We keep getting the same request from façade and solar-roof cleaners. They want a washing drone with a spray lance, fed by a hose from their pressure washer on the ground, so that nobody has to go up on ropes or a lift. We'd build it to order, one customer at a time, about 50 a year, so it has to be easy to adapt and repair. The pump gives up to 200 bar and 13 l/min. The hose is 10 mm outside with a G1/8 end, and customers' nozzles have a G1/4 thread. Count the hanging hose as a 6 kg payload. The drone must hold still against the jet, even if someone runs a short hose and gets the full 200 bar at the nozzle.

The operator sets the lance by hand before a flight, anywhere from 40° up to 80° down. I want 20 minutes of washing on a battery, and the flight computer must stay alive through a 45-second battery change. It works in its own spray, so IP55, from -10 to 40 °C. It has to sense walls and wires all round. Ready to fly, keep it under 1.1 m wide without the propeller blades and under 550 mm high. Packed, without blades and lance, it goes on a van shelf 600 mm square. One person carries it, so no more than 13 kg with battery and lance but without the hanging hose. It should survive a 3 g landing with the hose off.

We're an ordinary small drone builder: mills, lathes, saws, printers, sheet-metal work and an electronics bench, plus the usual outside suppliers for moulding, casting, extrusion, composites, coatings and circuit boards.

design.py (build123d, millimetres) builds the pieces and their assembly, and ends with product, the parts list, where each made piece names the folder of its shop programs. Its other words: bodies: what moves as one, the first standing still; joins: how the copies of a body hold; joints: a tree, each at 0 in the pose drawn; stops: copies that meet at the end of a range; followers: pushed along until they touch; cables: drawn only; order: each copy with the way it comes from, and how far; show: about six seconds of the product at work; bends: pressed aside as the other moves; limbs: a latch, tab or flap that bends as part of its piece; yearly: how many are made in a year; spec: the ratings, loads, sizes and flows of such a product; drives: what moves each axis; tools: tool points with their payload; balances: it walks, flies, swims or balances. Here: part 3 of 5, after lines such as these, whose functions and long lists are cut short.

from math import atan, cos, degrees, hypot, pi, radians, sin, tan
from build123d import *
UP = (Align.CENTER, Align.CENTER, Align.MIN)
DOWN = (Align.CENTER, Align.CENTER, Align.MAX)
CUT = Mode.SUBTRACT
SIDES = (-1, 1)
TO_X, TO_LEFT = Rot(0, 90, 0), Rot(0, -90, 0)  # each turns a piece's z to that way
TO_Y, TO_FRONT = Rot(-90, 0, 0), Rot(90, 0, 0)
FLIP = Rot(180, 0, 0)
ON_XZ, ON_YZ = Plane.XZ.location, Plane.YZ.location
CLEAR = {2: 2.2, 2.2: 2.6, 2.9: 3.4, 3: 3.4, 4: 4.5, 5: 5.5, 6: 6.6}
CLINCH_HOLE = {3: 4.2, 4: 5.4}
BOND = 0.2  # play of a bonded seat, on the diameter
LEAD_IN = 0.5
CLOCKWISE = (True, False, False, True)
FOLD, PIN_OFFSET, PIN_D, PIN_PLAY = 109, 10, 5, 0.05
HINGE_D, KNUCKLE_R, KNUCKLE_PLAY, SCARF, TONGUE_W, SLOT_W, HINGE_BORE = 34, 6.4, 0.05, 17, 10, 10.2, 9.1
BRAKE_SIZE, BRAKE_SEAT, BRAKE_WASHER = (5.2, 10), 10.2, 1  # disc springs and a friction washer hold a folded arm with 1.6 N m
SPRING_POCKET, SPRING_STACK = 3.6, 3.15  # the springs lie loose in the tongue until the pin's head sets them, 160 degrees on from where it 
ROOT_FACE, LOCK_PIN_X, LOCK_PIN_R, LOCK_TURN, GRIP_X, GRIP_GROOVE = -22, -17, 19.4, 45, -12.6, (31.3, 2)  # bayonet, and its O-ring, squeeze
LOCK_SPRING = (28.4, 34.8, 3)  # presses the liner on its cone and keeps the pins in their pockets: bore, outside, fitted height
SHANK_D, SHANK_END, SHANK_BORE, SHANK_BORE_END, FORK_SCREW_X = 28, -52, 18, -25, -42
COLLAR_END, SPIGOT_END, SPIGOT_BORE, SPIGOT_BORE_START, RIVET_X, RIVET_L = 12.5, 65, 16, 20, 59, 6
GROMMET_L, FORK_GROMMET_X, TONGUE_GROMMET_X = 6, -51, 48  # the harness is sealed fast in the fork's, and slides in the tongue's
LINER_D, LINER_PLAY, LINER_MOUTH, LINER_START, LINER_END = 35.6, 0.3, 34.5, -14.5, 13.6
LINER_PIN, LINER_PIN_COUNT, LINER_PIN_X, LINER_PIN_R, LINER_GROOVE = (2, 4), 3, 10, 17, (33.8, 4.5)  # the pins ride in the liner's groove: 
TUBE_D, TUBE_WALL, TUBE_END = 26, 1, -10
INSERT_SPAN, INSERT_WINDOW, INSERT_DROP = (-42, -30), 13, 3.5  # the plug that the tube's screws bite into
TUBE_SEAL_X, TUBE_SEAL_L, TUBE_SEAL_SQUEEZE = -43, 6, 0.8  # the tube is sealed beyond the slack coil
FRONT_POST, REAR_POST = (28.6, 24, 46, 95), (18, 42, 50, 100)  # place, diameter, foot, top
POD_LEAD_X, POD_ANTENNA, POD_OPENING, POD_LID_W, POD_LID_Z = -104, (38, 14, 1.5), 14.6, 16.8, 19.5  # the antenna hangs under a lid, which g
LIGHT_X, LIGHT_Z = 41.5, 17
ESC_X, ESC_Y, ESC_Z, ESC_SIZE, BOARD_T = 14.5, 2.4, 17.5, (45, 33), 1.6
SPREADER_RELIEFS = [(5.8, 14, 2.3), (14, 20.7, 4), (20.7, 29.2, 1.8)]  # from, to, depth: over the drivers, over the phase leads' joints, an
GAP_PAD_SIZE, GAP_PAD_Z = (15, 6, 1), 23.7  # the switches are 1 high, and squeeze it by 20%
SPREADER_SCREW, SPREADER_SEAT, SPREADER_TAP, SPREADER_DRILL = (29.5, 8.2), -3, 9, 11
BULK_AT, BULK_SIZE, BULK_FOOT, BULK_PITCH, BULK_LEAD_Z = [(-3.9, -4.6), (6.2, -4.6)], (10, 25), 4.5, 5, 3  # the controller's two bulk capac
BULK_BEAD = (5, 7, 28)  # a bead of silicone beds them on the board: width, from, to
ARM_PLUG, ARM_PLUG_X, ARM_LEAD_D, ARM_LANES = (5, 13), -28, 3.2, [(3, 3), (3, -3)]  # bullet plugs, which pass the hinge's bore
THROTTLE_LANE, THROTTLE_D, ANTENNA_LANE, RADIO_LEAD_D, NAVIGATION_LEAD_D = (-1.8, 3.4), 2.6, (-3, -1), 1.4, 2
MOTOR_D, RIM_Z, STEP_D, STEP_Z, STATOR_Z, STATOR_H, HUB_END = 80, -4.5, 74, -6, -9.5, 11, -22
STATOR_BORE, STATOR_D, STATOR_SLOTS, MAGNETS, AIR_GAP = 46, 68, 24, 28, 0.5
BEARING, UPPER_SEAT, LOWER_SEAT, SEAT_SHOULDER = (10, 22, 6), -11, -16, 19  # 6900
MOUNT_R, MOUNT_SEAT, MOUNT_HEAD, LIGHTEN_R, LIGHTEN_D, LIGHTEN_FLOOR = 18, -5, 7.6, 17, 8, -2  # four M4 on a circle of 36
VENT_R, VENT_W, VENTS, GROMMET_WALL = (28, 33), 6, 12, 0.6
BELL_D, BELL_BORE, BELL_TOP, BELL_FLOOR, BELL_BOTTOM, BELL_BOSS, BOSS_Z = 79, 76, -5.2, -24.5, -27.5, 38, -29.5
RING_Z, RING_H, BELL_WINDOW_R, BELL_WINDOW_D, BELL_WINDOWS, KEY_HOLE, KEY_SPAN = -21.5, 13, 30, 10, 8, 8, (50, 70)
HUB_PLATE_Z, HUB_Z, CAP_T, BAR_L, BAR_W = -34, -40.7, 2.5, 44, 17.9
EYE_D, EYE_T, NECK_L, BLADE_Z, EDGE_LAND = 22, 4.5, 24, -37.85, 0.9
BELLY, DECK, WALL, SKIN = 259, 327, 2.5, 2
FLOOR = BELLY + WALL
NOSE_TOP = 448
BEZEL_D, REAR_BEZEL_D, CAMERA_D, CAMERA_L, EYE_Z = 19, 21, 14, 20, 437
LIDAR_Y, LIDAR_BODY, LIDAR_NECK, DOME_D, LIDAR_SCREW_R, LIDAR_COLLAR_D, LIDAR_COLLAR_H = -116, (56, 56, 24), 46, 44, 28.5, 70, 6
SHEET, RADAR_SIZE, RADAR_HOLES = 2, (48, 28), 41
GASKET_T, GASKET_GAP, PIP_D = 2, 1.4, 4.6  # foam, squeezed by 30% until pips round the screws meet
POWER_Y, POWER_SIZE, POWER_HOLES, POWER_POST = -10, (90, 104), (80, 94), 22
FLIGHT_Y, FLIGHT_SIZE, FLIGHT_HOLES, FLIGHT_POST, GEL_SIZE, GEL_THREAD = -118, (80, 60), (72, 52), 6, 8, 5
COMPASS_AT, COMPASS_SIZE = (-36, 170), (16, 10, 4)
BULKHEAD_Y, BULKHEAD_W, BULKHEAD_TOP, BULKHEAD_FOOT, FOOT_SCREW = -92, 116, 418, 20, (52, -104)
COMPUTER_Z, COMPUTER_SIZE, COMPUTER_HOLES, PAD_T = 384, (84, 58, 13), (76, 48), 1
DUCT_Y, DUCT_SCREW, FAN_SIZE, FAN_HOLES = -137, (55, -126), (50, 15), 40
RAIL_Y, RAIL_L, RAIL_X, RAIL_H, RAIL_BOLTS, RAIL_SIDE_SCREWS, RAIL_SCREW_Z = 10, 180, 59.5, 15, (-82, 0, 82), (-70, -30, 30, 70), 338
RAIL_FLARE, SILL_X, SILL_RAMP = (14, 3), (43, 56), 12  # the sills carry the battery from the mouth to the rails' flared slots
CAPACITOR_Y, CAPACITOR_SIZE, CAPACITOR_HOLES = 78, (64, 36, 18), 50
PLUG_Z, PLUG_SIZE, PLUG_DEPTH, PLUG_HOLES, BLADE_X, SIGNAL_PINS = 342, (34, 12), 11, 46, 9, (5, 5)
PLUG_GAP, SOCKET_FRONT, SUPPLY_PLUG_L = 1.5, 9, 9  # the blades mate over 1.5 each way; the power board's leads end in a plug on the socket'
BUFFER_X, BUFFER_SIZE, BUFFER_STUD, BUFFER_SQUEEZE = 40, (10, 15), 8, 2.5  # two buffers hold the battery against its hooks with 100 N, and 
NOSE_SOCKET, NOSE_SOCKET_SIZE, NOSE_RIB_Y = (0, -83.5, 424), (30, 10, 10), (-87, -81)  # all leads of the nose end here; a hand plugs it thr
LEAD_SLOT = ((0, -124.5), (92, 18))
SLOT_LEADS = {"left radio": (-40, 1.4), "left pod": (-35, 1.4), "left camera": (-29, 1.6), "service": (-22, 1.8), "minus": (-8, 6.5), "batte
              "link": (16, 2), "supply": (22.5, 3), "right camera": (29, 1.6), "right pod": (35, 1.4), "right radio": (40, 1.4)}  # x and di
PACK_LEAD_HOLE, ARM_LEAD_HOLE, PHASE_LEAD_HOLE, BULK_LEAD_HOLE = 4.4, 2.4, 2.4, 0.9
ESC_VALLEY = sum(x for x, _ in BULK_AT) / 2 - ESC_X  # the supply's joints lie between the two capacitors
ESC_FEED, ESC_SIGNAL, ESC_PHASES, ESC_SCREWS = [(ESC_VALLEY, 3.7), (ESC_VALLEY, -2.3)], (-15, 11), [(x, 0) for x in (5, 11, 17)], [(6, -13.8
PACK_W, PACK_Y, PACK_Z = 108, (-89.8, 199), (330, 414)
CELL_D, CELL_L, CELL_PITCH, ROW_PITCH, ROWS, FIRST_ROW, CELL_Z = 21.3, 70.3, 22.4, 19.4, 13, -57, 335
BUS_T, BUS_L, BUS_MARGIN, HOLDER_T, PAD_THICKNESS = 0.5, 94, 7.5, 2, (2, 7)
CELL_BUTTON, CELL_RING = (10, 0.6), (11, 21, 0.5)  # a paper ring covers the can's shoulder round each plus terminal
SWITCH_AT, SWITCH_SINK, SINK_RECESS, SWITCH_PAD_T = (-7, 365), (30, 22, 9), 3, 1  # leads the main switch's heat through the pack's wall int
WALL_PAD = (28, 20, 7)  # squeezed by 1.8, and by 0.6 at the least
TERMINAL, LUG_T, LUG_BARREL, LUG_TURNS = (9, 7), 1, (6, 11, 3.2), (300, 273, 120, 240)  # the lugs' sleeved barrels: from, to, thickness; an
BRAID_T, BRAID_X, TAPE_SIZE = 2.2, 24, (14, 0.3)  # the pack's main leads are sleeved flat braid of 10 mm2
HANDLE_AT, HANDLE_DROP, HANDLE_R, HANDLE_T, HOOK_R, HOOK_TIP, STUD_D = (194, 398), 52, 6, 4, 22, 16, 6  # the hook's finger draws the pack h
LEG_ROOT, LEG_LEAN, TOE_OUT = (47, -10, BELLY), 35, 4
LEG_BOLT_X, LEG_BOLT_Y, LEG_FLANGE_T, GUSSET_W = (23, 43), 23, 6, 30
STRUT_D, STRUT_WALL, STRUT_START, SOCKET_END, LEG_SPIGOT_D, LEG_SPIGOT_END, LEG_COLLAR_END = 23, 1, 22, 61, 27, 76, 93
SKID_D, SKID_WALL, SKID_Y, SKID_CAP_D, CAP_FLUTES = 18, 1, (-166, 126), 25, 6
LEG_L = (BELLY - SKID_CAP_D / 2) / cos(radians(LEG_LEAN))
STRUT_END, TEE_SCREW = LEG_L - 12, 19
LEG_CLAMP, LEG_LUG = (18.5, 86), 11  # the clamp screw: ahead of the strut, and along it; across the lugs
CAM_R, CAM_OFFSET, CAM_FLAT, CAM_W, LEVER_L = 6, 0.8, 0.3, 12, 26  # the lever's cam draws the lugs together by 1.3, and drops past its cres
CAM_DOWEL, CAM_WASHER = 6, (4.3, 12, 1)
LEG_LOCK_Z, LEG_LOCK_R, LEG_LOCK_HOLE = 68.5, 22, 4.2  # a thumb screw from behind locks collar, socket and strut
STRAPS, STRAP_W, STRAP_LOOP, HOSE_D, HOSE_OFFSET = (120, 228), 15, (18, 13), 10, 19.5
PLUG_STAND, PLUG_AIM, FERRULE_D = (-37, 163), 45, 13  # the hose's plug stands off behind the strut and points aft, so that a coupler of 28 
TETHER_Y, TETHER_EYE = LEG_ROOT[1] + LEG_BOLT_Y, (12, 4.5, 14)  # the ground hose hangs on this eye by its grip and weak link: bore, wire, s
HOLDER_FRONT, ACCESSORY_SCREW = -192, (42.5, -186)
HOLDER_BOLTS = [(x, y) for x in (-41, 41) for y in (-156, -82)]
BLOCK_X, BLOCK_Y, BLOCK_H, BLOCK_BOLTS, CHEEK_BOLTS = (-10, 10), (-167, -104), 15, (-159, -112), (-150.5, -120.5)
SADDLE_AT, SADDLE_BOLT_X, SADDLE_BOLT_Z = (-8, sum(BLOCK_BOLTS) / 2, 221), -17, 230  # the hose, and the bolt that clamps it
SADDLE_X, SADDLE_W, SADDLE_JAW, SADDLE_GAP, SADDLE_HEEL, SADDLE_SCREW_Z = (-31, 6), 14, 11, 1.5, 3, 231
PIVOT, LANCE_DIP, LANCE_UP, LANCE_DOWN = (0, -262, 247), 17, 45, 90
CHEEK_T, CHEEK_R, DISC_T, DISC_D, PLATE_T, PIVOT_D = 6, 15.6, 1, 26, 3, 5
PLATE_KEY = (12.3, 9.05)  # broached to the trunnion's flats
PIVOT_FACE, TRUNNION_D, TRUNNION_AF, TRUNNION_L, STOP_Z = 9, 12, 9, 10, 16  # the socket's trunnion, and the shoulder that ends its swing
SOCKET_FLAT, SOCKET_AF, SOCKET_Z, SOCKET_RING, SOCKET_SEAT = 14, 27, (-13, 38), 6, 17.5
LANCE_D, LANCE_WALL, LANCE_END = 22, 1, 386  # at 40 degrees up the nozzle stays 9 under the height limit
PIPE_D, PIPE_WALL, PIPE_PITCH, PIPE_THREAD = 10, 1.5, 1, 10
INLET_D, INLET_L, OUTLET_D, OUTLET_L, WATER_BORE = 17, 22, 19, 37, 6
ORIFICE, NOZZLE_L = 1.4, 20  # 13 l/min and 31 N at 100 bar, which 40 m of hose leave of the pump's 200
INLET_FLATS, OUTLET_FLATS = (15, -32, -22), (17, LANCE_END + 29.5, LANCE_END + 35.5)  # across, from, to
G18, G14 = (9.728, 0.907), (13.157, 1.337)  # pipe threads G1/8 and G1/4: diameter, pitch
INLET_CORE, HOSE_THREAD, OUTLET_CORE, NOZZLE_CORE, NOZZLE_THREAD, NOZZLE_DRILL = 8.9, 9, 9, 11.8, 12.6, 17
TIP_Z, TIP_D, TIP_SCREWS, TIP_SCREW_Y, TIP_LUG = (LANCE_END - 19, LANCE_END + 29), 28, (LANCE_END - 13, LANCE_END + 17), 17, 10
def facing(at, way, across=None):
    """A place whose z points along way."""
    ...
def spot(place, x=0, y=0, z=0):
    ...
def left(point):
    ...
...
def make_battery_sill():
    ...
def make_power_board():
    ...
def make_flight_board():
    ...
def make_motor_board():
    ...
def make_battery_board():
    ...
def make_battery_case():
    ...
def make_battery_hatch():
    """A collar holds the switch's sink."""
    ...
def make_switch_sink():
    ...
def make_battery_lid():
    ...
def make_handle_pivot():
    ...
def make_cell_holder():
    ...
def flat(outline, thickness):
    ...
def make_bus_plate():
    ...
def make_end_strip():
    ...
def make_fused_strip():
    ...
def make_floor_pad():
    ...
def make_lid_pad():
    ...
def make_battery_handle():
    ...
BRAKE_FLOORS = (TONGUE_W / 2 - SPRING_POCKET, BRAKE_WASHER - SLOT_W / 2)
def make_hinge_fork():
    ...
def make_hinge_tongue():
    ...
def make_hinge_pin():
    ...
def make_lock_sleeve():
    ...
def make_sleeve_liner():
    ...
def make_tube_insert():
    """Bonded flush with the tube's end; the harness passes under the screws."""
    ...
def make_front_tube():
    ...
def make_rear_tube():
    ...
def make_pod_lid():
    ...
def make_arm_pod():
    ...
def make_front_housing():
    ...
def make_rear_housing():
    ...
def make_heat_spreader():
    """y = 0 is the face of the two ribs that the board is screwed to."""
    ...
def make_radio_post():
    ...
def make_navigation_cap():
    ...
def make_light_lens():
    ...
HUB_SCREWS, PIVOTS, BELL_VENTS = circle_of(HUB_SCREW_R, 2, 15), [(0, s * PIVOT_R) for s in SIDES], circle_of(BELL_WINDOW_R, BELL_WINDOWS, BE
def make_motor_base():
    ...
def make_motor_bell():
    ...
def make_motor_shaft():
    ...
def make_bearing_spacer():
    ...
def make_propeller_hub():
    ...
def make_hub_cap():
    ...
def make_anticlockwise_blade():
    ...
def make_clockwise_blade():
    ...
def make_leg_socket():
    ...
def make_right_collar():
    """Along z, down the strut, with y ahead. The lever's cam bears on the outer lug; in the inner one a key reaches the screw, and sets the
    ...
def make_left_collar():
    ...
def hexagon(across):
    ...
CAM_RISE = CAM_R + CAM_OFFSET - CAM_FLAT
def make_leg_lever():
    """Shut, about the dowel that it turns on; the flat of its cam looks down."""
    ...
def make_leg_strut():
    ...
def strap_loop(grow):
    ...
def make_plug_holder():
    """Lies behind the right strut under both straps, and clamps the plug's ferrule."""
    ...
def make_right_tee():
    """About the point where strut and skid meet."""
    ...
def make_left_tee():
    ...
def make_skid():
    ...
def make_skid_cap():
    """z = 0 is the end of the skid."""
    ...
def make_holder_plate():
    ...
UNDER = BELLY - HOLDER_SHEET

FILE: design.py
CHEEK_BOLT_Z = UNDER - BLOCK_H / 2

def make_bracket_block():
    with BuildPart() as bar:
        block(BLOCK_X, BLOCK_Y, (UNDER - BLOCK_H, UNDER))
        with Locations(*[(BLOCK_MID, y, UNDER) for y in BLOCK_BOLTS]):
            hole(CLEAR[4], BLOCK_H)
        with Locations(*[Pos(BLOCK_X[0], y, CHEEK_BOLT_Z) * TO_LEFT for y in CHEEK_BOLTS]):
            hole(5, BLOCK_X[1] - BLOCK_X[0])
        with Locations((BLOCK_MID, SADDLE_AT[1], UNDER)):
            hole(4, BLOCK_H)
    return bar.part


def cheek_outline():
    """About the pivot: x runs aft and y up. The socket's shoulder swings round the nose, and ends on the lower edge or on the horn."""
    back, top, stop = BLOCK_Y[1] - PIVOT[1], UNDER - PIVOT[2] - 0.2, STOP_Z - 0.03
    horn = [tuple(spot(Rot(0, 0, 180 - LANCE_UP), ahead, -up)[:2]) for ahead, up in ((CHEEK_R, 0), (stop, 5), (stop, 15))]
    with BuildSketch() as cheek:
        Circle(CHEEK_R)
        add(rounded([(0, -CHEEK_R), (5, -stop), (back - 66, -stop, 40), (back - 43, -10, 40), (back, -10, 3), (back, top, 1.5), (30, top, 30), (*horn[2], 1.5), horn[1], horn[0], (0, 0)]))
        Circle(TRUNNION_D / 2 + 0.15, mode=CUT)
        with Locations(*[(y - PIVOT[1], CHEEK_BOLT_Z - PIVOT[2]) for y in CHEEK_BOLTS]):
            Circle(CLEAR[5] / 2, mode=CUT)
    return cheek.face()


def make_lance_bracket():
    return flat(cheek_outline(), CHEEK_T)


def make_friction_disc():
    return make_ring(TRUNNION_D + 0.4, DISC_D, 0, DISC_T)


def trunnion_outline():
    """Round, with two flats along the lance."""
    with BuildSketch() as outline:
        Circle(TRUNNION_D / 2)
        Rectangle(2 * TRUNNION_D, TRUNNION_AF, mode=Mode.INTERSECT)
    return outline.face()


def make_clamp_plate():
    """Keyed on the trunnion, so that both discs brake and the wing nut is not turned back."""
    with BuildPart() as plate:
        Cylinder(DISC_D / 2, PLATE_T, align=UP)
        Box(*PLATE_KEY, PLATE_T, align=UP, mode=CUT)
    return plate.part


def socket_outline(flank):
    h = SOCKET_AF / 2
    return rounded([(-flank, -h), (0.45 * h, -h, 3), (h, -0.45 * h, 3), (h, 0.45 * h, 3), (0.45 * h, h, 3), (-flank, h)])


def make_lance_socket():
    face = Pos(-PIVOT_FACE, 0, 0) * TO_LEFT
    with BuildPart() as socket:
        extrude(Pos(0, 0, SOCKET_Z[0]) * socket_outline(PIVOT_FACE), STOP_Z - SOCKET_Z[0])
        extrude(Pos(0, 0, STOP_Z) * socket_outline(SOCKET_FLAT), SOCKET_Z[1] - SOCKET_RING - STOP_Z)
        extrude(face * trunnion_outline(), TRUNNION_L)
        with Locations((0, 0, SOCKET_Z[1])):
            Cylinder(SOCKET_AF / 2 - 0.5, SOCKET_RING, align=DOWN)
            hole(LANCE_D + BOND, SOCKET_Z[1] - SOCKET_SEAT)
            lead_in(LANCE_D + BOND)
            hole(PIPE_D + 0.2, SOCKET_Z[1] - SOCKET_Z[0])
        with Locations(face * Pos(0, 0, TRUNNION_L)):
            hole(PIVOT_D, TRUNNION_L + PIVOT_FACE)
    return socket.part


def make_lance_tube():
    return tube(LANCE_D, LANCE_WALL, SOCKET_SEAT, LANCE_END)


PIPE_Z = (SOCKET_Z[0] - PIPE_THREAD + 1, LANCE_END - 1)
INLET_FRONT, INLET_BACK, OUTLET_BACK, OUTLET_END = SOCKET_Z[0], SOCKET_Z[0] - INLET_L, LANCE_END - PIPE_THREAD, LANCE_END + OUTLET_L
PLUG_D = LANCE_D - 2 * LANCE_WALL - BOND
OUTLET_NOSE = [(OUTLET_D - 1, OUTLET_END), (OUTLET_D, OUTLET_END - LEAD_IN), (OUTLET_D, LANCE_END + 2), (LANCE_D, LANCE_END + 2)]
OUTLET_PLUG = [(PLUG_D - 1, OUTLET_BACK), (PLUG_D, OUTLET_BACK + LEAD_IN), (PLUG_D, LANCE_END), (LANCE_D, LANCE_END)]


def chamfered_end(d, end, inward):
    return [(d - 2 * LEAD_IN, end), (d, end + inward * LEAD_IN)]


def make_water_pipe():
    bore = PIPE_D - 2 * PIPE_WALL
    return turned([(bore, PIPE_Z[0]), *chamfered_end(PIPE_D, PIPE_Z[0], 1), *chamfered_end(PIPE_D, PIPE_Z[1], -1)[::-1], (bore, PIPE_Z[1])])


def coupling(profile, across, span):
    """Turned, with two flats for a spanner."""
    with BuildPart() as piece:
        revolve(about_z(profile), Axis.Z)
        for s in SIDES:
            block((s * across / 2, s * 20), (-20, 20), span, CUT)
    return piece.part


def make_inlet_coupling():
    """The pipe screws into its front, and the hose's tail into its G1/8 back."""
    bore = [(G18[0], INLET_BACK), (G18[0], INLET_BACK + HOSE_THREAD), (INLET_CORE, INLET_BACK + HOSE_THREAD), (INLET_CORE, INLET_FRONT - PIPE_THREAD), (PIPE_D, INLET_FRONT - PIPE_THREAD), (PIPE_D, INLET_FRONT)]
    return coupling([*chamfered_end(INLET_D, INLET_FRONT, -1), *chamfered_end(INLET_D, INLET_BACK, 1)[::-1], *bore], INLET_FLATS[0], INLET_FLATS[1:])


def make_outlet():
    """The pipe screws into its back, and the nozzle into its G1/4 front."""
    thread, drilled = OUTLET_END - NOZZLE_THREAD, OUTLET_END - NOZZLE_DRILL
    bore = [(G14[0], OUTLET_END), (G14[0], thread), (NOZZLE_CORE, thread), (NOZZLE_CORE, drilled), (OUTLET_CORE, drilled), (OUTLET_CORE, LANCE_END), (PIPE_D, LANCE_END), (PIPE_D, OUTLET_BACK)]
    return coupling([*OUTLET_PLUG, *OUTLET_NOSE[::-1], *bore], OUTLET_FLATS[0], OUTLET_FLATS[1:])


def make_tip_clamp():
    start, end = TIP_Z
    with BuildPart() as clamp:
        revolve(about_z([(LANCE_D + 0.1, start), (TIP_D - 1, start, 0.8), (TIP_D, start + 3), (TIP_D, end - 9), (TIP_D - 1.4, end - 8.3), (TIP_D - 1.4, end - 6.7), (TIP_D, end - 6), (TIP_D - 1, end, 1.5),
                         (OUTLET_D + 0.1, end), (OUTLET_D + 0.1, LANCE_END + 2.3), (LANCE_D + 0.1, LANCE_END + 2.3)]), Axis.Z)
        for z in TIP_SCREWS:
            extrude(ON_YZ * rounded([(LANCE_D / 2 + 0.6, z - 5), (TIP_SCREW_Y + 4.4, z - 4.4, 4.2), (TIP_SCREW_Y + 4.4, z + 4.4, 4.2), (LANCE_D / 2 + 0.6, z + 5)]), TIP_LUG / 2, both=True)
            with Locations(Pos(TIP_LUG / 2, TIP_SCREW_Y, z) * TO_X):
                hole(CLEAR[3], TIP_LUG)
        block((-0.5, 0.5), (0, 30), TIP_Z, CUT)
    return clamp.part


def jaw(outline):
    """A half of the hose clamp, with its groove and its bolt hole; y = 0 is its middle."""
    with BuildPart() as half:
        extrude(ON_XZ * rounded(outline), SADDLE_W / 2, both=True)
        extrude(ON_XZ * Pos(SADDLE_AT[0], SADDLE_AT[2]) * disc(HOSE_D + 0.2), SADDLE_W / 2, both=True, mode=CUT)
        with Locations((SADDLE_BOLT_X, 0, UNDER)):
            hole(CLEAR[4], UNDER - SADDLE_AT[2] + SADDLE_JAW)
    return half.part


def make_hose_saddle():
    """Hangs under the block on one screw; a lip against the block keeps it from turning."""
    (near, far), seat, lip = SADDLE_X, UNDER - BLOCK_H, BLOCK_X[1] + 0.2
    face, step = SADDLE_AT[2] + SADDLE_GAP / 2, SADDLE_AT[2] + SADDLE_JAW + 1
    with BuildPart() as saddle:
        add(jaw([(near, face), (far, face), (lip + 3, step, 4), (lip + 3, seat + 4, 1), (lip, seat + 4), (lip, seat), (BLOCK_MID - 8, seat), (BLOCK_MID - 8, step, 1), (near, step, 1.5)]))
        extrude(Pos(SADDLE_BOLT_X, 0, SADDLE_BOLT_Z) * hexagon(7.2), step - SADDLE_BOLT_Z, mode=CUT)
        with Locations((BLOCK_MID, 0, seat)):
            hole(CLEAR[4], seat - face)
        with Locations((BLOCK_MID, 0, SADDLE_SCREW_Z)):
            hole(7.6, SADDLE_SCREW_Z - face)
    return saddle.part


def make_saddle_cap():
    """Bears on its heel, further from the bolt than the hose is, so that over half of the wing nut's force squeezes the hose."""
    near, toe, face, bottom = SADDLE_X[0], SADDLE_AT[0] + 9, SADDLE_AT[2] - SADDLE_GAP / 2, SADDLE_AT[2] - SADDLE_JAW
    return jaw([(near, bottom, 1.5), (toe, bottom, 7), (toe, face), (near + SADDLE_HEEL, face), (near + SADDLE_HEEL, face + SADDLE_GAP), (near, face + SADDLE_GAP)])


# Bought parts

def screw(d, length, head, height, edge):
    return turned([(0, -length), (0.78 * d, -length), (d, 0.12 * d - length), (d, 0), (head, 0), (head, height, edge), (0, height)])


def socket_screw(d, length, head, height, edge):
    with BuildPart() as piece:
        add(screw(d, length, head, height, edge))
        extrude(Pos(0, 0, height) * hexagon(0.7 * d), -0.55 * height, mode=CUT)
    return piece.part


def make_cap_screw(d, length):
    return socket_screw(d, length, {2: 3.8, 3: 5.5, 4: 7, 5: 8.5}[d], d, 0.1 * d)


def make_hexagon_bolt(d, length, across, height):
    with BuildPart() as bolt:
        add(screw(d, length, across - 1, height, 0))
        extrude(hexagon(across), height)
    return bolt.part


def make_button_screw(d, length):
    return socket_screw(d, length, {3: 5.7, 4: 7.6, 6: 10.5}[d], 0.55 * d, 0.46 * d)


def make_tapping_screw(d, length):
    return turned([(0, -length), (0.2 * d, -length), (d, 0.8 * d - length), (d, 0), (1.9 * d, 0), (1.9 * d, 0.83 * d, 0.4 * d), (0, 0.83 * d)])


def make_ring(bore, outside, start, end):
    return turned([(bore, start), (outside, start), (outside, end), (bore, end)])


def make_pin(d, length):
    return turned([(0, 0), (0.8 * d, 0), (d, 0.1 * d), (d, length - 0.1 * d), (0.8 * d, length), (0, length)])


def make_nut(d, across, height):
    return flat(hexagon(across) - disc(d), height)


def make_cross_dowel():
    with BuildPart() as dowel:
        with Locations(TO_Y):
            Cylinder(CAM_DOWEL / 2, CAM_W)
        Cylinder(2, 2 * CAM_DOWEL, mode=CUT)
    return dowel.part


def make_clinch_nut(d, outside, height):
    return turned([(d, -0.9), (CLINCH_HOLE[d], -0.9), (CLINCH_HOLE[d], 0), (outside, 0), (outside, height), (d, height)])


def make_wing_nut(d):
    foot, boss, span, height, thick = {4: (8, 5.2, 20, 10.4, 1.6), 5: (10, 6.5, 25, 13, 2)}[d]  # DIN 315
    with BuildPart() as nut:
        Cone(foot / 2, 0.4 * foot, boss, align=UP)
        wing = [(0.34 * foot, 0.35 * boss), (span / 2, 0.65 * height, d / 2), (span / 2, height, 0.32 * d), (span / 3, height, 0.32 * d), (0.34 * foot, boss)]
        extrude(ON_XZ * rounded([*wing, *map(left, reversed(wing))]), thick / 2, both=True)
        Cylinder(d / 2, height, align=UP, mode=CUT)
    return nut.part


def make_o_ring(bore, cord):
    with BuildPart() as ring:
        Torus((bore + cord) / 2, cord / 2)
    return ring.part


def make_stator():
    yoke = STATOR_BORE / 2 + 2.6
    with BuildPart() as stator:
        extrude(disc(2 * yoke) - disc(STATOR_BORE), -STATOR_H)
        with Locations((0, 0, -STATOR_H / 2)):
            with PolarLocations((yoke + STATOR_D / 2) / 2 - 0.5, STATOR_SLOTS):
                Box(STATOR_D / 2 - yoke, 3, STATOR_H)
            with PolarLocations(STATOR_D / 2 - 0.8, STATOR_SLOTS):
                Box(1.2, 7, STATOR_H)
            with PolarLocations(yoke + 3.7, STATOR_SLOTS):
                Box(6, 6.2, STATOR_H + 4.4)
    return stator.part


def make_magnet_ring():
    inner = STATOR_D / 2 + AIR_GAP
    with BuildPart() as ring:
        extrude(disc(BELL_BORE - 0.04) - disc(2 * inner + 3.6), RING_H)
        with PolarLocations(inner + 1, MAGNETS):
            Box(2, 6.4, RING_H, align=UP)
    return ring.part


def make_grommet():
    length = VENT_R[1] - VENT_R[0] + VENT_W
    with BuildPart() as grommet:
        extrude(oblong(length, VENT_W), STEP_Z)
        extrude(oblong(length - 2 * GROMMET_WALL, VENT_W - 2 * GROMMET_WALL), STEP_Z, mode=CUT)
    return grommet.part


def make_deck_grommet():
    """Split lengthwise, with a hole that closes on each lead; z = 0 is the deck's underside."""
    length, width = LEAD_SLOT[1]
    with BuildPart() as grommet:
        extrude(Pos(0, 0, -1) * oblong(length + 3.6, width + 3.6), SHEET + 2)
        extrude(oblong(length + 4, width + 4) - oblong(length, width), SHEET, mode=CUT)
        for x, d in SLOT_LEADS.values():
            with Locations((x, 0, SHEET + 1)):
                hole(d, SHEET + 2)
    return grommet.part


def make_tube_seal(antenna_lead):
    """Split, with a hole that closes on each lead; greased, they slide in it when their plugs are drawn out under the housing."""
    d = TUBE_D - 2 * TUBE_WALL + 2 * TUBE_SEAL_SQUEEZE
    with BuildPart() as seal:
        revolve(about_x([(0, 0), (d, 0), (d, 1.5 - TUBE_SEAL_L), (d - 2.4, -TUBE_SEAL_L), (0, -TUBE_SEAL_L)]), Axis.X)
        for (y, z), lead in (*[(lane, ARM_LEAD_D) for lane in ARM_LANES], (THROTTLE_LANE, THROTTLE_D), (ANTENNA_LANE, antenna_lead)):
            with Locations(Pos(0, y, z - INSERT_DROP) * TO_X):
                hole(lead, TUBE_SEAL_L)
    return seal.part


def make_buffer():  # at its fitted length, like a spring
    d, length = BUFFER_SIZE[0], BUFFER_SIZE[1] - BUFFER_SQUEEZE
    return turned([(0, -BUFFER_STUD), (3, -BUFFER_STUD), (3, 0), (d, 0), (d, length, 1), (0, length)])


def make_gel_mount():
    return turned([(0, -GEL_THREAD), (3, -GEL_THREAD), (3, 0), (GEL_SIZE, 0), (GEL_SIZE, GEL_SIZE), (3, GEL_SIZE), (3, GEL_SIZE - GEL_THREAD), (0, GEL_SIZE - GEL_THREAD)])


def make_bulk_capacitor():
    """Stands beside the board; its leads are bent over into it."""
    with BuildPart() as capacitor:
        add(turned([(0, 0), (BULK_SIZE[0], 0, 0.6), (*BULK_SIZE, 0.6), (0, BULK_SIZE[1])]))
        for s in SIDES:
            x, z = s * BULK_PITCH / 2, BULK_LEAD_Z - BULK_FOOT
            block((x - 0.3, x + 0.3), (-0.3, 0.3), (z - 0.3, 0))
            with Locations(Pos(x, 0, z) * TO_Y):
                Cylinder(0.29, ESC_Y + BOARD_T - BULK_AT[0][1], align=UP)
    return capacitor.part


def make_capacitor_bed():
    width, start, end = BULK_BEAD
    x = ESC_X + ESC_VALLEY
    with BuildPart() as bed:
        block((x - width / 2, x + width / 2), (BULK_AT[0][1] + 1.5, ESC_Y - BOARD_T / 2), (start, end))
        with Locations(*BULK_AT):
            Cylinder(BULK_SIZE[0] / 2, end, align=UP, mode=CUT)
    return bed.part


def make_terminal():
    """z = 0 is the board's face."""
    d, height = TERMINAL
    return turned([(0, -BOARD_T), (PACK_LEAD_HOLE - 0.1, -BOARD_T), (PACK_LEAD_HOLE - 0.1, 0), (d, 0), (d, height), (4, height), (4, 1), (0, 1)])


def make_lug():
    start, end, thickness = LUG_BARREL
    r = TERMINAL[0] / 2
    with BuildPart() as lug:
        Cylinder(r, LUG_T, align=UP)
        block((0, start), (-r, r), (0, LUG_T))
        block((start, end), (-r, r), (0, thickness))
        Cylinder(2.15, LUG_T, align=UP, mode=CUT)
    return lug.part


def make_tether_eye():
    """z = 0 is its collar's face."""
    bore, wire, shank = TETHER_EYE
    with BuildPart() as eye:
        add(screw(5, shank, 12, 3, 1))
        with Locations(Pos(0, 0, bore / 2 + wire + 0.5) * TO_X):
            Torus((bore + wire) / 2, wire / 2)
    return eye.part


def make_thumb_screw():
    return turned([(0, -14), (3.1, -14), (4, -13.5), (4, 0), (8, 0), (8, 2), (14, 2), (14, 5.5, 0.5), (0, 5.5)])


def make_camera():
    return turned([(0, -CAMERA_L), (CAMERA_D, -CAMERA_L), (CAMERA_D, -1), (CAMERA_D - 2, -1), (CAMERA_D - 2, 2, 2.9), (0, 2)])


def make_lidar():
    r, base = DOME_D / 2, 480 - NOSE_TOP - DOME_D / 2
    with BuildPart() as lidar:
        extrude(Pos(0, 0, LIDAR_SEAT) * oblong(*LIDAR_BODY[:2], 6), -LIDAR_BODY[2])
        revolve(about_z([(0, LIDAR_SEAT), (LIDAR_NECK, LIDAR_SEAT), (LIDAR_NECK, LIDAR_COLLAR_H + 0.8), (DOME_D, LIDAR_COLLAR_H + 0.8), (DOME_D, base + r, r - 0.01), (0, base + r)]), Axis.Z)
        with Locations(*[(x, y, LIDAR_SEAT) for x, y in circle_of(LIDAR_SCREW_R, 4, 45)]):
            hole(3, 8)
    return lidar.part


def make_radar():
    with BuildPart() as radar:
        extrude(oblong(*RADAR_SIZE, 2), 1.5)
        Box(32, 24, 4.5, align=UP)
        with Locations(*[(s * RADAR_HOLES / 2, 0, 1.5) for s in SIDES]):
            hole(CLEAR[2.2], 1.5)
    return radar.part


def make_insert_unit(d, depth):
    """A round sensor, lamp or button that sits flush in a wall."""
    return turned([(0, -depth), (d, -depth), (d, 0, 0.4), (0.7 * d, 0), (0.7 * d, -0.3), (0, -0.3)])


def make_port():
    """An M12 socket: the thread round the contact carrier."""
    return turned([(0, -12), (14, -12), (14, 0), (12, 0), (12, -6), (8.1, -6), (8.1, -1), (0, -1)])


def make_port_cap():
    return turned([(0, 0), (8.6, 0), (8.6, -5), (12, -5), (12, 0), (16, 0), (16, 4, 1), (0, 4)])


def latch_lug(height, face):
    """The section of the lug on a socket whose mating face looks along z; the plug's latch hooks behind it."""
    return ON_YZ * rounded([(height / 2, face - 1), (height / 2 + 0.7, face - 3), (height / 2, face - 3)])


def make_nose_socket():
    width, height, depth = NOSE_SOCKET_SIZE
    with BuildPart() as socket:
        extrude(oblong(width, height, 1), depth)
        extrude(latch_lug(height, depth), 4, both=True)
    return socket.part


def make_latching_plug(width, height, length):
    latch = [(0, length), (1.8, length), (1.8, -5), (0.8, -5), (0.1, -3.1), (0.8, -3.1), (0.8, length - 2), (0, length - 2)]
    with BuildPart() as plug:
        extrude(oblong(width, height, 1), length)
        extrude(Pos(0, height / 2, 0) * ON_YZ * rounded(latch), 4, both=True)
    return plug.part


def make_service_port():
    with BuildPart() as port:
        Cylinder(7, 12, align=DOWN)
        extrude(oblong(8.4, 2.6), -6.5, mode=CUT)  # USB-C mouth
    return port.part


def make_fan():
    side, depth = FAN_SIZE
    with BuildPart() as fan:
        extrude(oblong(side, side, 4) - disc(side - 3), depth)
        Cylinder(11, depth, align=UP)
        Box(side - 1, 3, 2, align=UP)
        with Locations((0, 0, 9)), PolarLocations(16, 7), Locations(Rot(40, 0, 0)):
            Box(12, 11, 0.8)
        with Locations(*[(x, y, depth) for x, y in corners((FAN_HOLES, FAN_HOLES))]):
            hole(CLEAR[2.9], depth)
    return fan.part


def make_computer():
    with BuildPart() as computer:
        extrude(oblong(*COMPUTER_SIZE[:2], 3), COMPUTER_SIZE[2])
        with Locations(*[(x, y, COMPUTER_SIZE[2]) for x, y in corners(COMPUTER_HOLES)]):
            hole(CLEAR[3], COMPUTER_SIZE[2])
    return computer.part


def make_thermal_pad():
    return flat(oblong(COMPUTER_HOLES[0] - 8, COMPUTER_SIZE[1] - 4, 2), PAD_T)


def make_capacitor():
    with BuildPart() as capacitor:
        extrude(oblong(*CAPACITOR_SIZE[:2], 4), -CAPACITOR_SIZE[2])
        with Locations(*[(s * CAPACITOR_HOLES / 2, 0) for s in SIDES]):
            hole(3, 8)
    return capacitor.part


def make_blade_socket():
    """z points forward, from the bulkhead's rear face."""
    with BuildPart() as socket:
        extrude(Pos(0, 0, SOCKET_FRONT) * oblong(*PLUG_SIZE, 2), BULKHEAD_Y - PACK_Y[0] + PLUG_GAP - SOCKET_FRONT)
        extrude(latch_lug(PLUG_SIZE[1], SOCKET_FRONT), 4, both=True)
        extrude(Pos(0, 0, SHEET) * oblong(PLUG_HOLES + 8, PLUG_SIZE[1] - 2, 3), 5)
        with Locations(*[(s * PLUG_HOLES / 2, 0, SHEET + 5) for s in SIDES]):
            hole(3, 5)
        with Locations(*[(s * BLADE_X, 0, 0) for s in SIDES]):
            Box(1.6, 8, 10, align=DOWN)
        with Locations(*corners(SIGNAL_PINS)):
            Cylinder(0.5, 7.5, align=DOWN)
    return socket.part


def make_blade_plug():
    with BuildPart() as plug:
        extrude(oblong(*PLUG_SIZE, 2), -PLUG_DEPTH)
        with Locations(*[(s * BLADE_X, 0, 0) for s in SIDES]):
            Box(1.6, 8.4, 9.5, align=DOWN, mode=CUT)
        with Locations(*corners(SIGNAL_PINS)):
            hole(1, 7)
    return plug.part


def make_nozzle():
    """z = 0 is its shoulder; the thread is G1/4."""
    with BuildPart() as nozzle:
        revolve(about_z([(0, -12), (G14[0] - 1.5, -12), (G14[0], -11.2), (G14[0], 0), (18, 0), (18, 2), (0, 2)]), Axis.Z)
        extrude(ON_XZ * both_halves([(8, 1), (11.5, NOZZLE_L - 9, 4), (11.5, NOZZLE_L - 3, 0.5), (7.5, NOZZLE_L, 0.5)]), 9, both=True)
        extrude(ON_YZ * rounded([(0, NOZZLE_L - 2), (0.9, NOZZLE_L), (-0.9, NOZZLE_L)]), 12, both=True, mode=CUT)
        block((-3.2, 3.2), (-0.8, 0.8), (NOZZLE_L - 3, NOZZLE_L), CUT)
        revolve(about_z([(0, -12), (WATER_BORE, -12), (WATER_BORE, NOZZLE_L - 8), (ORIFICE, NOZZLE_L - 5), (ORIFICE, NOZZLE_L), (0, NOZZLE_L)]), Axis.Z, mode=CUT)
    return nozzle.part


def make_hose_tail():
    """z = 0 is its shoulder; the thread is G1/8."""
    with BuildPart() as tail:
        revolve(about_z([(0, 8), (G18[0] - 1, 8), (G18[0], 7.5), (G18[0], 0), (13, 0), (13, -14, 1), (0, -14)]), Axis.Z)
        extrude(hexagon(14), -4)
        Cylinder(2.2, 30, mode=CUT)
    return tail.part


def make_hose_plug():
    return turned([(5, -12), (FERRULE_D, -12, 1), (FERRULE_D, 15), (11.9, 15), (11.9, 20), (9.6, 22), (11.9, 24), (11.9, 29, 1), (5, 29)])


def make_strap():
    with BuildSketch() as band:
        add(strap_loop(1.6) - strap_loop(0))
        with Locations((STRUT_D / 2 + 2.8, 0)):  # its end, folded over
            SlotOverall(13, 4.6, rotation=90)
    with BuildPart() as strap:
        extrude(band.sketch, STRAP_W / 2, both=True)
    return strap.part


def make_cell():
    button, rise = CELL_BUTTON
    return turned([(0, 0), (CELL_D, 0), (CELL_D, CELL_L - rise), (button, CELL_L - rise), (button, CELL_L), (0, CELL_L)])


def make_radio_antenna():
    return turned([(0, -7), (8, -7), (8, 0), (11, 0), (11, 4), (8, 5), (7, 39, 2), (0, 39)])


def make_navigation_antenna():
    return turned([(0, -7), (8, -7), (8, 0), (28, 0), (28, 40, 3), (0, 40)])


if __name__ == "__main__":
    def at(*frames):
        """Every place of the later lists in every frame of the first."""
        places = [Location()]
        for frame in frames:
            places = [a * b for a in places for b in (frame if isinstance(frame, list) else [frame])]
        return places

    def level(points, z, turn=Location()):
        return [Pos(p[0], p[1], z) * turn for p in points]

    def copies(piece, *frames):
        return [piece.moved(place) for place in at(*frames)]

    BULKHEAD = Pos(0, BULKHEAD_Y, 0) * TO_FRONT
    COMPUTER = BULKHEAD * Pos(0, COMPUTER_Z, SHEET)
    FAN = Pos(0, DUCT_Y - SKIN, COMPUTER_Z) * TO_FRONT
    BEARING_SEATS = [Pos(0, 0, HUB_END), Pos(0, 0, UPPER_SEAT)]
    BLADE_SEATS = level(PIVOTS, BLADE_Z)
    STRUTS = at(LEGS, STRUT)
    LEVERS = [strut * facing((LEG_LUG / 2, s * LEG_CLAMP[0], LEG_CLAMP[1]), (1, 0, 0), (0, 0, -1)) for strut, s in zip(STRUTS, SIDES)]
    CAMS = at(LEVERS, Pos(0, 0, CAM_WASHER[2] + CAM_RISE))
    LEG_LOCKS = [strut * facing((0, -s * LEG_LOCK_R, LEG_LOCK_Z), (0, -s, 0)) for strut, s in zip(STRUTS, SIDES)]
    FLIGHT_SEAT, ACCESSORIES = FLOOR + FLIGHT_POST + GEL_SIZE, [left(ACCESSORY_SCREW), ACCESSORY_SCREW]
    STUD, PLATE_Z = LANCE * Pos(-PIVOT_FACE, 0, 0) * TO_LEFT, CHEEK_T + 2 * DISC_T
    cover_screw = make_tapping_screw(2.9, 9.5)

    assembly = Compound(children=[
        Location() * make_lower_body(),  # Lower body-1
        Location() * make_nose_shell(),  # Nose shell-1
        Location() * make_battery_cover(),  # Battery cover-1
        *copies(make_vent_screen(), VENT_PLACES),  # Vent screen
        *copies(make_side_grille(), GRILLES),  # Side grille
        *copies(make_lens_bezel(), EYES[:3] + BELLY_EYES),  # Lens bezel
        *copies(make_rear_bezel(), EYES[3:5]),  # Rear bezel
        *copies(make_camera(), PILOT_EYE, Pos(0, 0, -2.5)),  # Pilot camera
        *copies(make_camera(), EYES[1:], Pos(0, 0, -0.5)),  # Fisheye camera
        LIDAR * make_lidar(),  # Lidar-1
        LIDAR * make_lidar_collar(),  # Lidar collar-1
        LIDAR * Pos(0, 0, LIDAR_SEAT) * make_lidar_gasket(),  # Lidar gasket-1
        *copies(make_button_screw(3, 10), LIDAR, level(circle_of(LIDAR_SCREW_R, 4, 45), 2)),  # Lidar screw
        *copies(make_radar(), RADARS),  # Radar
        *copies(make_tapping_screw(2.2, 6.5), RADARS, level([(s * RADAR_HOLES / 2, 0) for s in SIDES], 1.5)),  # Radar screw
        *copies(make_insert_unit(10, 10), RANGE_SENSORS),  # Range sensor
        *copies(make_insert_unit(18, 12), LAMPS),  # Belly lamp
        *copies(make_port(), PORTS),  # Port
        *copies(make_port_cap(), PORTS),  # Port cap
        SERVICE_PORT * make_service_port(),  # Service port-1
        *copies(make_insert_unit(12, 5), VENT_PLUGS),  # Vent plug
        Pos(*COMPASS_AT, FLOOR) * flat(oblong(*COMPASS_SIZE[:2], 1), COMPASS_SIZE[2]),  # Compass-1
        Pos(NOSE_SOCKET) * TO_Y * make_nose_socket(),  # Nose socket-1
        Pos(NOSE_SOCKET) * TO_Y * Pos(0, 0, NOSE_SOCKET_SIZE[2]) * make_latching_plug(*NOSE_SOCKET_SIZE[:2], 12),  # Nose plug-1
        *copies(cover_screw, NOSE_SCREWS),  # Nose screw
        *copies(cover_screw, COVER_SCREWS),  # Cover screw
        Location() * make_core_frame(),  # Core frame-1
        *copies(make_clinch_nut(4, 7.9, 2), level(FRAME_BOLTS, FLOOR + SHEET)),  # Frame nut
        *copies(make_ring(3, 4.2, 0, POWER_POST), level(POWER_POSTS, FLOOR)),  # Power standoff
        *copies(make_ring(3, 4.2, 0, FLIGHT_POST), level(FLIGHT_POSTS, FLOOR)),  # Flight standoff
        *copies(make_leg_beam(), level([(0, LEG_ROOT[1] + s * LEG_BOLT_Y) for s in SIDES], FLOOR + SHEET)),  # Leg beam
        Pos(0, POWER_Y, FLOOR + POWER_POST) * make_power_board(),  # Power board-1
        *copies(make_gel_mount(), level(FLIGHT_POSTS, FLOOR + FLIGHT_POST)),  # Gel mount
        Pos(0, FLIGHT_Y, FLIGHT_SEAT) * make_flight_board(),  # Flight board-1
        *copies(make_button_screw(3, 6), level(POWER_POSTS, FLOOR + POWER_POST + BOARD_T) + level(FLIGHT_POSTS, FLIGHT_SEAT + BOARD_T)),  # Board screw
        Pos(0, 0, DECK - SHEET) * make_deck(),  # Deck-1

        Pos(0, 0, DECK - SHEET - GASKET_GAP) * make_deck_gasket(),  # Deck gasket-1
        Pos(*LEAD_SLOT[0], DECK - SHEET) * make_deck_grommet(),  # Slot grommet-1
        *copies(make_clinch_nut(3, 6.3, 1.5), level([left(FOOT_SCREW), FOOT_SCREW], DECK - SHEET, FLIP)),  # Deck nut
        Pos(0, CAPACITOR_Y, DECK - SHEET) * make_capacitor(),  # Hold-up capacitor-1
        *copies(make_button_screw(3, 8), level([(s * CAPACITOR_HOLES / 2, CAPACITOR_Y) for s in SIDES], DECK)),  # Capacitor screw
        *copies(cover_screw, level(DECK_SCREWS["tail"], DECK)),  # Deck screw
        *copies(make_battery_rail(), [Location((-RAIL_X, RAIL_Y, DECK), (0, 0, 180)), Pos(RAIL_X, RAIL_Y, DECK)]),  # Battery rail
        *copies(make_tapping_screw(2.9, 25), level(DECK_SCREWS["rail"], DECK + RAIL_H)),  # Rail screw
        *copies(make_battery_sill(), [Pos(s * sum(SILL_X) / 2, 0, DECK) for s in SIDES]),  # Battery sill
        Location() * make_bulkhead(),  # Bulkhead-1
        Pos(0, BULKHEAD_Y - PACK_Y[0], 0) * SWITCH * flat(oblong(*WALL_PAD[:2], 1), WALL_PAD[2]),  # Wall pad-1
        *copies(make_buffer(), BUFFERS),  # Battery buffer
        *copies(make_nut(3, 5.5, 4), BUFFERS, Pos(0, 0, -SHEET) * FLIP),  # Buffer nut
        *copies(make_button_screw(3, 6), level([left(FOOT_SCREW), FOOT_SCREW], DECK + SHEET)),  # Bulkhead screw
        BULKHEAD * Pos(0, PLUG_Z, 0) * make_blade_socket(),  # Battery socket-1
        BULKHEAD * Pos(0, PLUG_Z, SOCKET_FRONT) * make_latching_plug(*PLUG_SIZE, SUPPLY_PLUG_L),  # Supply plug-1
        *copies(make_button_screw(3, 6), BULKHEAD, level([(s * PLUG_HOLES / 2, PLUG_Z) for s in SIDES], 0, FLIP)),  # Socket screw
        COMPUTER * make_computer(),  # Vision computer-1
        COMPUTER * Pos(0, 0, COMPUTER_SIZE[2]) * make_thermal_pad(),  # Thermal pad-1
        COMPUTER * Pos(0, 0, COMPUTER_SIZE[2] + PAD_T) * make_heat_sink(),  # Heat sink-1
        *copies(make_button_screw(3, 20), COMPUTER, level(corners(COMPUTER_HOLES), -SHEET, FLIP)),  # Sink screw
        Location() * make_air_duct(),  # Air duct-1
        *copies(make_tapping_screw(2.9, 13), level(DECK_SCREWS["duct"], DECK + 3)),  # Duct screw
        FAN * make_fan(),  # Fan-1
        *copies(make_tapping_screw(2.9, 22), FAN, level(corners((FAN_HOLES, FAN_HOLES)), FAN_SIZE[1])),  # Fan screw

        Location() * make_battery_case(),  # Battery case-1
        Location() * make_battery_lid(),  # Battery lid-1
        Location() * make_battery_hatch(),  # Battery hatch-1
        *copies(cover_screw, level(LID_SCREWS, PACK_Z[1] - 1.2)),  # Lid screw
        *copies(make_cell(), CELL_PLACES),  # Cell
        *copies(make_ring(*CELL_RING[:2], 0, CELL_RING[2]), CELL_PLACES, Pos(0, 0, CELL_L - CELL_BUTTON[1])),  # Cell ring
        *copies(make_cell_holder(), [Pos(0, 0, CELL_Z + 4), Pos(0, 0, CELL_TOP - 4 - HOLDER_T)]),  # Cell holder
        *copies(make_bus_plate(), [Location((0, FIRST_ROW + (row + 0.5) * ROW_PITCH, CELL_Z if row % 2 else CELL_TOP), (0, 180 * (row % 2), 0)) for row in range(ROWS - 1)]),  # Bus plate
        Pos(0, FIRST_ROW, CELL_Z - BUS_T) * make_end_strip(),  # End strip-1
        Location((0, LAST_ROW, CELL_TOP), (0, 0, 180)) * make_fused_strip(),  # Fused strip-1
        Pos(0, PACK_MIDDLE, PACK_Z[0] + WALL) * make_floor_pad(),  # Floor pad-1
        *copies(make_lid_pad(), [Pos(s * 39, PACK_MIDDLE, CELL_TOP + BUS_T) for s in SIDES]),  # Lid pad
        Pos(-10, PACK_MIDDLE, CELL_TOP + BUS_T) * flat(oblong(28, 230, 3), 1),  # Cell heater-1
        BMS * make_battery_board(),  # Battery board-1
        *copies(make_terminal(), TERMINALS),  # Pack terminal
        *copies(make_lug(), TERMINALS, Pos(0, 0, TERMINAL[1])),  # Braid lug
        *copies(make_button_screw(4, 6), TERMINALS, Pos(0, 0, TERMINAL[1] + LUG_T)),  # Terminal screw
        Pos(0, PACK_Y[0], PLUG_Z) * TO_FRONT * make_blade_plug(),  # Battery plug-1
        SWITCH * Pos(0, 0, SINK_RECESS) * make_switch_sink(),  # Switch sink-1
        SWITCH * Pos(0, 0, SINK_RECESS + SWITCH_SINK[2]) * flat(oblong(*SWITCH_SINK[:2], 1), SWITCH_PAD_T),  # Switch pad-1
        Pos(BRAID_X, PACK_MIDDLE - ROW_PITCH / 2, CELL_TOP + BUS_T) * flat(oblong(TAPE_SIZE[0], LAST_ROW - FIRST_ROW, 1), TAPE_SIZE[1]),  # Insulating tape-1
        BUTTON * make_insert_unit(12, 6),  # Power button-1
        HANDLE * make_battery_handle(),  # Battery handle-1
        *copies(make_ring(6.4, 12, 0, 0.5), HANDLE_PIVOTS, Pos(0, 0, -HANDLE_T - 0.65)),  # Handle spring
        *copies(make_handle_pivot(), HANDLE_PIVOTS),  # Handle pivot
        *copies(make_tapping_screw(2.9, 13), HANDLE_PIVOTS, Pos(0, 0, 1)),  # Handle screw

        *copies(make_hinge_fork(), HINGES),  # Hinge fork
        *copies(make_button_screw(4, 10), HINGES, FORK_SCREW),  # Fork screw
        *copies(make_hinge_pin(), HINGES, Pos(0, PIN_OFFSET, 0)),  # Hinge pin
        *copies(make_pin(3, 10), HINGES, [Location(), FLIP], Pos(LOCK_PIN_X, 0, LOCK_PIN_R - 10)),  # Lock pin
        *copies(make_o_ring(31, 1.5), HINGES, Pos(GRIP_X, 0, 0) * TO_X),  # Lock ring
        *copies(make_insert_unit(4, 10), SLEEVES, LOCK_SENSOR),  # Lock sensor
        *copies(make_ring(HINGE_BORE, SHANK_BORE + 0.5, 0, GROMMET_L), HINGES, Pos(FORK_GROMMET_X, 0, 0) * TO_X),  # Fork grommet
        *copies(make_hinge_tongue(), HINGES),  # Hinge tongue
        *copies(make_ring(*BRAKE_SIZE, 0, SPRING_STACK), HINGES, Pos(0, PIN_OFFSET, BRAKE_FLOORS[0])),  # Fold spring
        *copies(make_ring(*BRAKE_SIZE, -BRAKE_WASHER, 0), HINGES, Pos(0, PIN_OFFSET, BRAKE_FLOORS[1])),  # Fold washer
        *copies(make_ring(HINGE_BORE, SPIGOT_BORE + 0.5, 0, GROMMET_L), HINGES, Pos(TONGUE_GROMMET_X, 0, 0) * TO_X),  # Tongue grommet
        *copies(make_pin(3, RIVET_L), SLEEVES, Pos(RIVET_X, 0, -TUBE_D / 2 - 1.5)),  # Tube pin
        *copies(make_lock_sleeve(), SLEEVES),  # Lock sleeve
        *copies(make_sleeve_liner(), SLEEVES),  # Sleeve liner
        *copies(make_ring(*LOCK_SPRING[:2], 0, LOCK_SPRING[2]), SLEEVES, Pos(LINER_END, 0, 0) * TO_X),  # Lock spring
        *copies(make_pin(*LINER_PIN), SLEEVES, LINER_PINS),  # Liner pin
        *copies(make_pin(3, 2), SLEEVES, LOCK_MAGNETS),  # Lock magnet
        *copies(make_front_tube(), MOTORS[:2], TUBE),  # Front tube
        *copies(make_rear_tube(), MOTORS[2:], TUBE),  # Rear tube
        *copies(make_tube_insert(), MOTORS, TUBE),  # Tube insert
        *copies(make_tube_seal(RADIO_LEAD_D), MOTORS[:2], TUBE * Pos(TUBE_SEAL_X, 0, 0)),  # Front seal
        *copies(make_tube_seal(NAVIGATION_LEAD_D), MOTORS[2:], TUBE * Pos(TUBE_SEAL_X, 0, 0)),  # Rear seal
        *copies(make_arm_pod(), MOTORS[:2], TUBE),  # Arm pod
        *copies(make_pod_lid(), MOTORS[:2], TUBE),  # Pod lid
        *copies(flat(oblong(*POD_ANTENNA[:2], 1), POD_ANTENNA[2]), MOTORS[:2], TUBE * Pos(POD_LEAD_X + 26, 0, POD_LID_Z - POD_ANTENNA[2])),  # Pod antenna
        *copies(make_front_housing(), MOTORS[:2]),  # Front housing
        *copies(make_rear_housing(), MOTORS[2:]),  # Rear housing
        *copies(cover_screw, MOTORS, TUBE_SCREWS),  # Tube screw
        *copies(make_radio_post(), MOTORS[:2], Pos(FRONT_POST[0], 0, FRONT_POST[2])),  # Radio post
        *copies(make_radio_antenna(), MOTORS[:2], Pos(FRONT_POST[0], 0, FRONT_POST[2] + 5)),  # Radio antenna
        *copies(make_navigation_cap(), MOTORS[2:], Pos(REAR_POST[0], 0, REAR_POST[2])),  # Navigation cap
        *copies(make_navigation_antenna(), MOTORS[2:], Pos(REAR_POST[0], 0, REAR_POST[2] + 5)),  # Navigation antenna
        *copies(make_light_lens(), MOTORS[:2], Pos(LIGHT_X, 0, LIGHT_Z) * ON_YZ),  # Front light
        *copies(make_light_lens(), MOTORS[2:], Pos(LIGHT_X, 0, LIGHT_Z) * ON_YZ),  # Rear light
        *copies(make_motor_board(), MOTORS, ESC),  # Motor board
        *copies(make_cap_screw(2, 6), MOTORS, ESC, level(ESC_SCREWS, BOARD_T)),  # Controller screw
        *copies(make_heat_spreader(), MOTORS, SPREADER),  # Heat spreader
        *copies(make_cap_screw(3, 10), MOTORS, Pos(*SPREADER_SCREW, SPREADER_SEAT) * FLIP),  # Spreader screw
        *copies(flat(oblong(*GAP_PAD_SIZE[:2], 1), GAP_PAD_SIZE[2]), MOTORS, SPREADER * Pos(0, SPREADER_RELIEFS[2][2], GAP_PAD_Z) * TO_FRONT),  # Gap pad
        *copies(make_bulk_capacitor(), MOTORS, level(BULK_AT, BULK_FOOT)),  # Bulk capacitor
        *copies(make_capacitor_bed(), MOTORS),  # Capacitor bed
        *copies(make_ring(ARM_LEAD_D, ARM_PLUG[0], 0, ARM_PLUG[1]), MOTORS, [TUBE * Pos(ARM_PLUG_X, y, z - INSERT_DROP) * TO_X for y, z in ARM_LANES]),  # Arm plug
        *copies(make_ring(4, 5, -8, 0), MOTORS, level(MOUNTS, 0, FLIP)),  # Motor insert
        *copies(make_motor_base(), MOTORS),  # Motor base
        *copies(make_grommet(), MOTORS, Pos(sum(VENT_R) / 2, 0, 0)),  # Lead grommet
        *copies(make_cap_screw(4, 12), MOTORS, level(MOUNTS, MOUNT_SEAT, FLIP)),  # Motor screw
        *copies(make_stator(), MOTORS, Pos(0, 0, STATOR_Z)),  # Stator
        *copies(make_ring(14.4, BEARING[1], 0, BEARING[2]), MOTORS, BEARING_SEATS),  # Bearing outer ring
        *copies(make_ring(BEARING[0], 13.8, 0, BEARING[2]), MOTORS, BEARING_SEATS),  # Bearing inner ring
        *copies(make_bearing_spacer(), ROTORS, Pos(0, 0, LOWER_SEAT)),  # Bearing spacer
        *copies(make_motor_shaft(), ROTORS),  # Motor shaft
        *copies(make_ring(6.4, 12, 0, 1.6), ROTORS, Pos(0, 0, UPPER_SEAT + BEARING[2])),  # Shaft washer
        *copies(make_button_screw(6, 10), ROTORS, Pos(0, 0, UPPER_SEAT + BEARING[2] + 1.6)),  # Shaft screw
        *copies(make_motor_bell(), ROTORS),  # Motor bell
        *copies(make_magnet_ring(), ROTORS, Pos(0, 0, RING_Z)),  # Magnet ring
        *copies(make_propeller_hub(), ROTORS),  # Propeller hub
        *copies(make_hub_cap(), ROTORS, Pos(0, 0, HUB_Z - CAP_T)),  # Hub cap
        *copies(make_button_screw(4, 18), ROTORS, level(HUB_SCREWS, HUB_Z - CAP_T, FLIP)),  # Hub screw
        *copies(make_button_screw(4, 12), ROTORS, level(PIVOTS, HUB_Z - CAP_T, FLIP)),  # Blade screw
        *copies(make_ring(8.4, 16, 0, 1.6), ROTORS, level(PIVOTS, HUB_PLATE_Z - 1.6)),  # Blade washer
        *copies(make_ring(8.4, 16, 0, 0.5), ROTORS, level(PIVOTS, HUB_Z + 0.05)),  # Blade spring
        *copies(make_clockwise_blade(), [r for r, way in zip(ROTORS, CLOCKWISE) if way], BLADE_SEATS),  # Clockwise blade
        *copies(make_anticlockwise_blade(), [r for r, way in zip(ROTORS, CLOCKWISE) if not way], BLADE_SEATS),  # Anticlockwise blade

        *copies(make_leg_socket(), LEGS),  # Leg socket
        *copies(make_ring(4.3, 9, 0, 0.8), level(LEG_BOLTS, BELLY - LEG_FLANGE_T, FLIP)),  # Leg washer
        *copies(make_cap_screw(4, 20), level(LEG_BOLTS, BELLY - LEG_FLANGE_T - 0.8, FLIP)),  # Leg screw
        STRUTS[0] * make_left_collar(),  # Left collar-1
        STRUTS[1] * make_right_collar(),  # Right collar-1
        *copies(make_leg_lever(), CAMS),  # Leg lever
        *copies(make_cross_dowel(), CAMS),  # Lever nut
        *copies(make_ring(*CAM_WASHER[:2], 0, CAM_WASHER[2]), LEVERS),  # Cam washer
        *copies(make_cap_screw(4, 20), LEVERS, Pos(0, 0, -LEG_LUG) * FLIP),  # Collar screw
        *copies(make_ring(4, 5, -8, 0), LEG_LOCKS),  # Collar insert
        *copies(make_thumb_screw(), LEG_LOCKS),  # Leg lock
        *copies(make_leg_strut(), STRUTS),  # Leg strut
        FEET[0] * make_left_tee(),  # Left tee-1
        FEET[1] * make_right_tee(),  # Right tee-1
        *copies(make_tapping_screw(2.9, 13), STRUTS, Pos(-13.2, 0, LEG_L - TEE_SCREW) * TO_LEFT),  # Tee screw
        *copies(make_skid(), SKIDS),  # Skid
        *copies(make_skid_cap(), SKIDS, [Pos(0, 0, SKID_Y[0]) * FLIP, Pos(0, 0, SKID_Y[1])]),  # Skid cap
        *copies(make_strap(), STRUTS[1], [Pos(0, 0, STRAPS[0]) * Rot(0, 180, 0), Pos(0, 0, STRAPS[1])]),  # Hose strap
        STRUTS[1] * make_plug_holder(),  # Plug holder-1
        STRUTS[1] * HOSE_PLUG * make_hose_plug(),  # Hose plug-1
        STRUTS[1] * PLUG_SCREW * cover_screw,  # Plug screw-1
        Pos(0, TETHER_Y, BELLY) * FLIP * make_tether_eye(),  # Tether eye-1

        Location() * make_holder_plate(),  # Holder plate-1
        *copies(make_cap_screw(4, 10), level(HOLDER_BOLTS, UNDER, FLIP)),  # Holder screw
        *copies(make_cap_screw(4, 8), level(ACCESSORIES, UNDER, FLIP)),  # Accessory screw
        *copies(make_nut(4, 7, 3.2), level(ACCESSORIES, BELLY)),  # Accessory nut
        Location() * make_bracket_block(),  # Bracket block-1
        *copies(make_cap_screw(4, 25), level([(BLOCK_MID, y) for y in BLOCK_BOLTS], UNDER - BLOCK_H, FLIP)),  # Block screw
        Pos(BLOCK_X[0] - CHEEK_T, *PIVOT[1:]) * ON_YZ * make_lance_bracket(),  # Lance bracket-1
        *copies(make_cap_screw(5, 16), [Pos(BLOCK_X[0] - CHEEK_T, y, CHEEK_BOLT_Z) * TO_LEFT for y in CHEEK_BOLTS]),  # Bracket screw
        Pos(0, SADDLE_AT[1]) * make_hose_saddle(),  # Hose saddle-1
        Pos(0, SADDLE_AT[1]) * make_saddle_cap(),  # Saddle cap-1
        Pos(BLOCK_MID, SADDLE_AT[1], SADDLE_SCREW_Z) * FLIP * make_cap_screw(4, 20),  # Saddle screw-1
        Pos(SADDLE_BOLT_X, SADDLE_AT[1], SADDLE_BOLT_Z) * make_hexagon_bolt(4, 30, 7, 2.8),  # Saddle bolt-1
        Pos(SADDLE_BOLT_X, SADDLE_AT[1], SADDLE_AT[2] - SADDLE_JAW) * FLIP * make_wing_nut(4),  # Saddle nut-1
        LANCE * make_lance_socket(),  # Lance socket-1
        *copies(make_friction_disc(), STUD, [Location(), Pos(0, 0, DISC_T + CHEEK_T)]),  # Friction disc
        STUD * Pos(0, 0, PLATE_Z) * make_clamp_plate(),  # Clamp plate-1
        STUD * Pos(0, 0, 21.6) * turned([(0, -25), (3.8, -25), (PIVOT_D, -24.4), (PIVOT_D, 0), (0, 0)]),  # Pivot stud-1
        STUD * Pos(0, 0, PLATE_Z + PLATE_T) * make_ring(5.3, 15, 0, 1.2),  # Pivot washer-1
        STUD * Pos(0, 0, PLATE_Z + PLATE_T + 1.2) * Rot(0, 0, -35) * make_wing_nut(PIVOT_D),  # Wing nut-1
        LANCE * make_lance_tube(),  # Lance tube-1
        LANCE * make_water_pipe(),  # Water pipe-1
        LANCE * make_inlet_coupling(),  # Inlet coupling-1
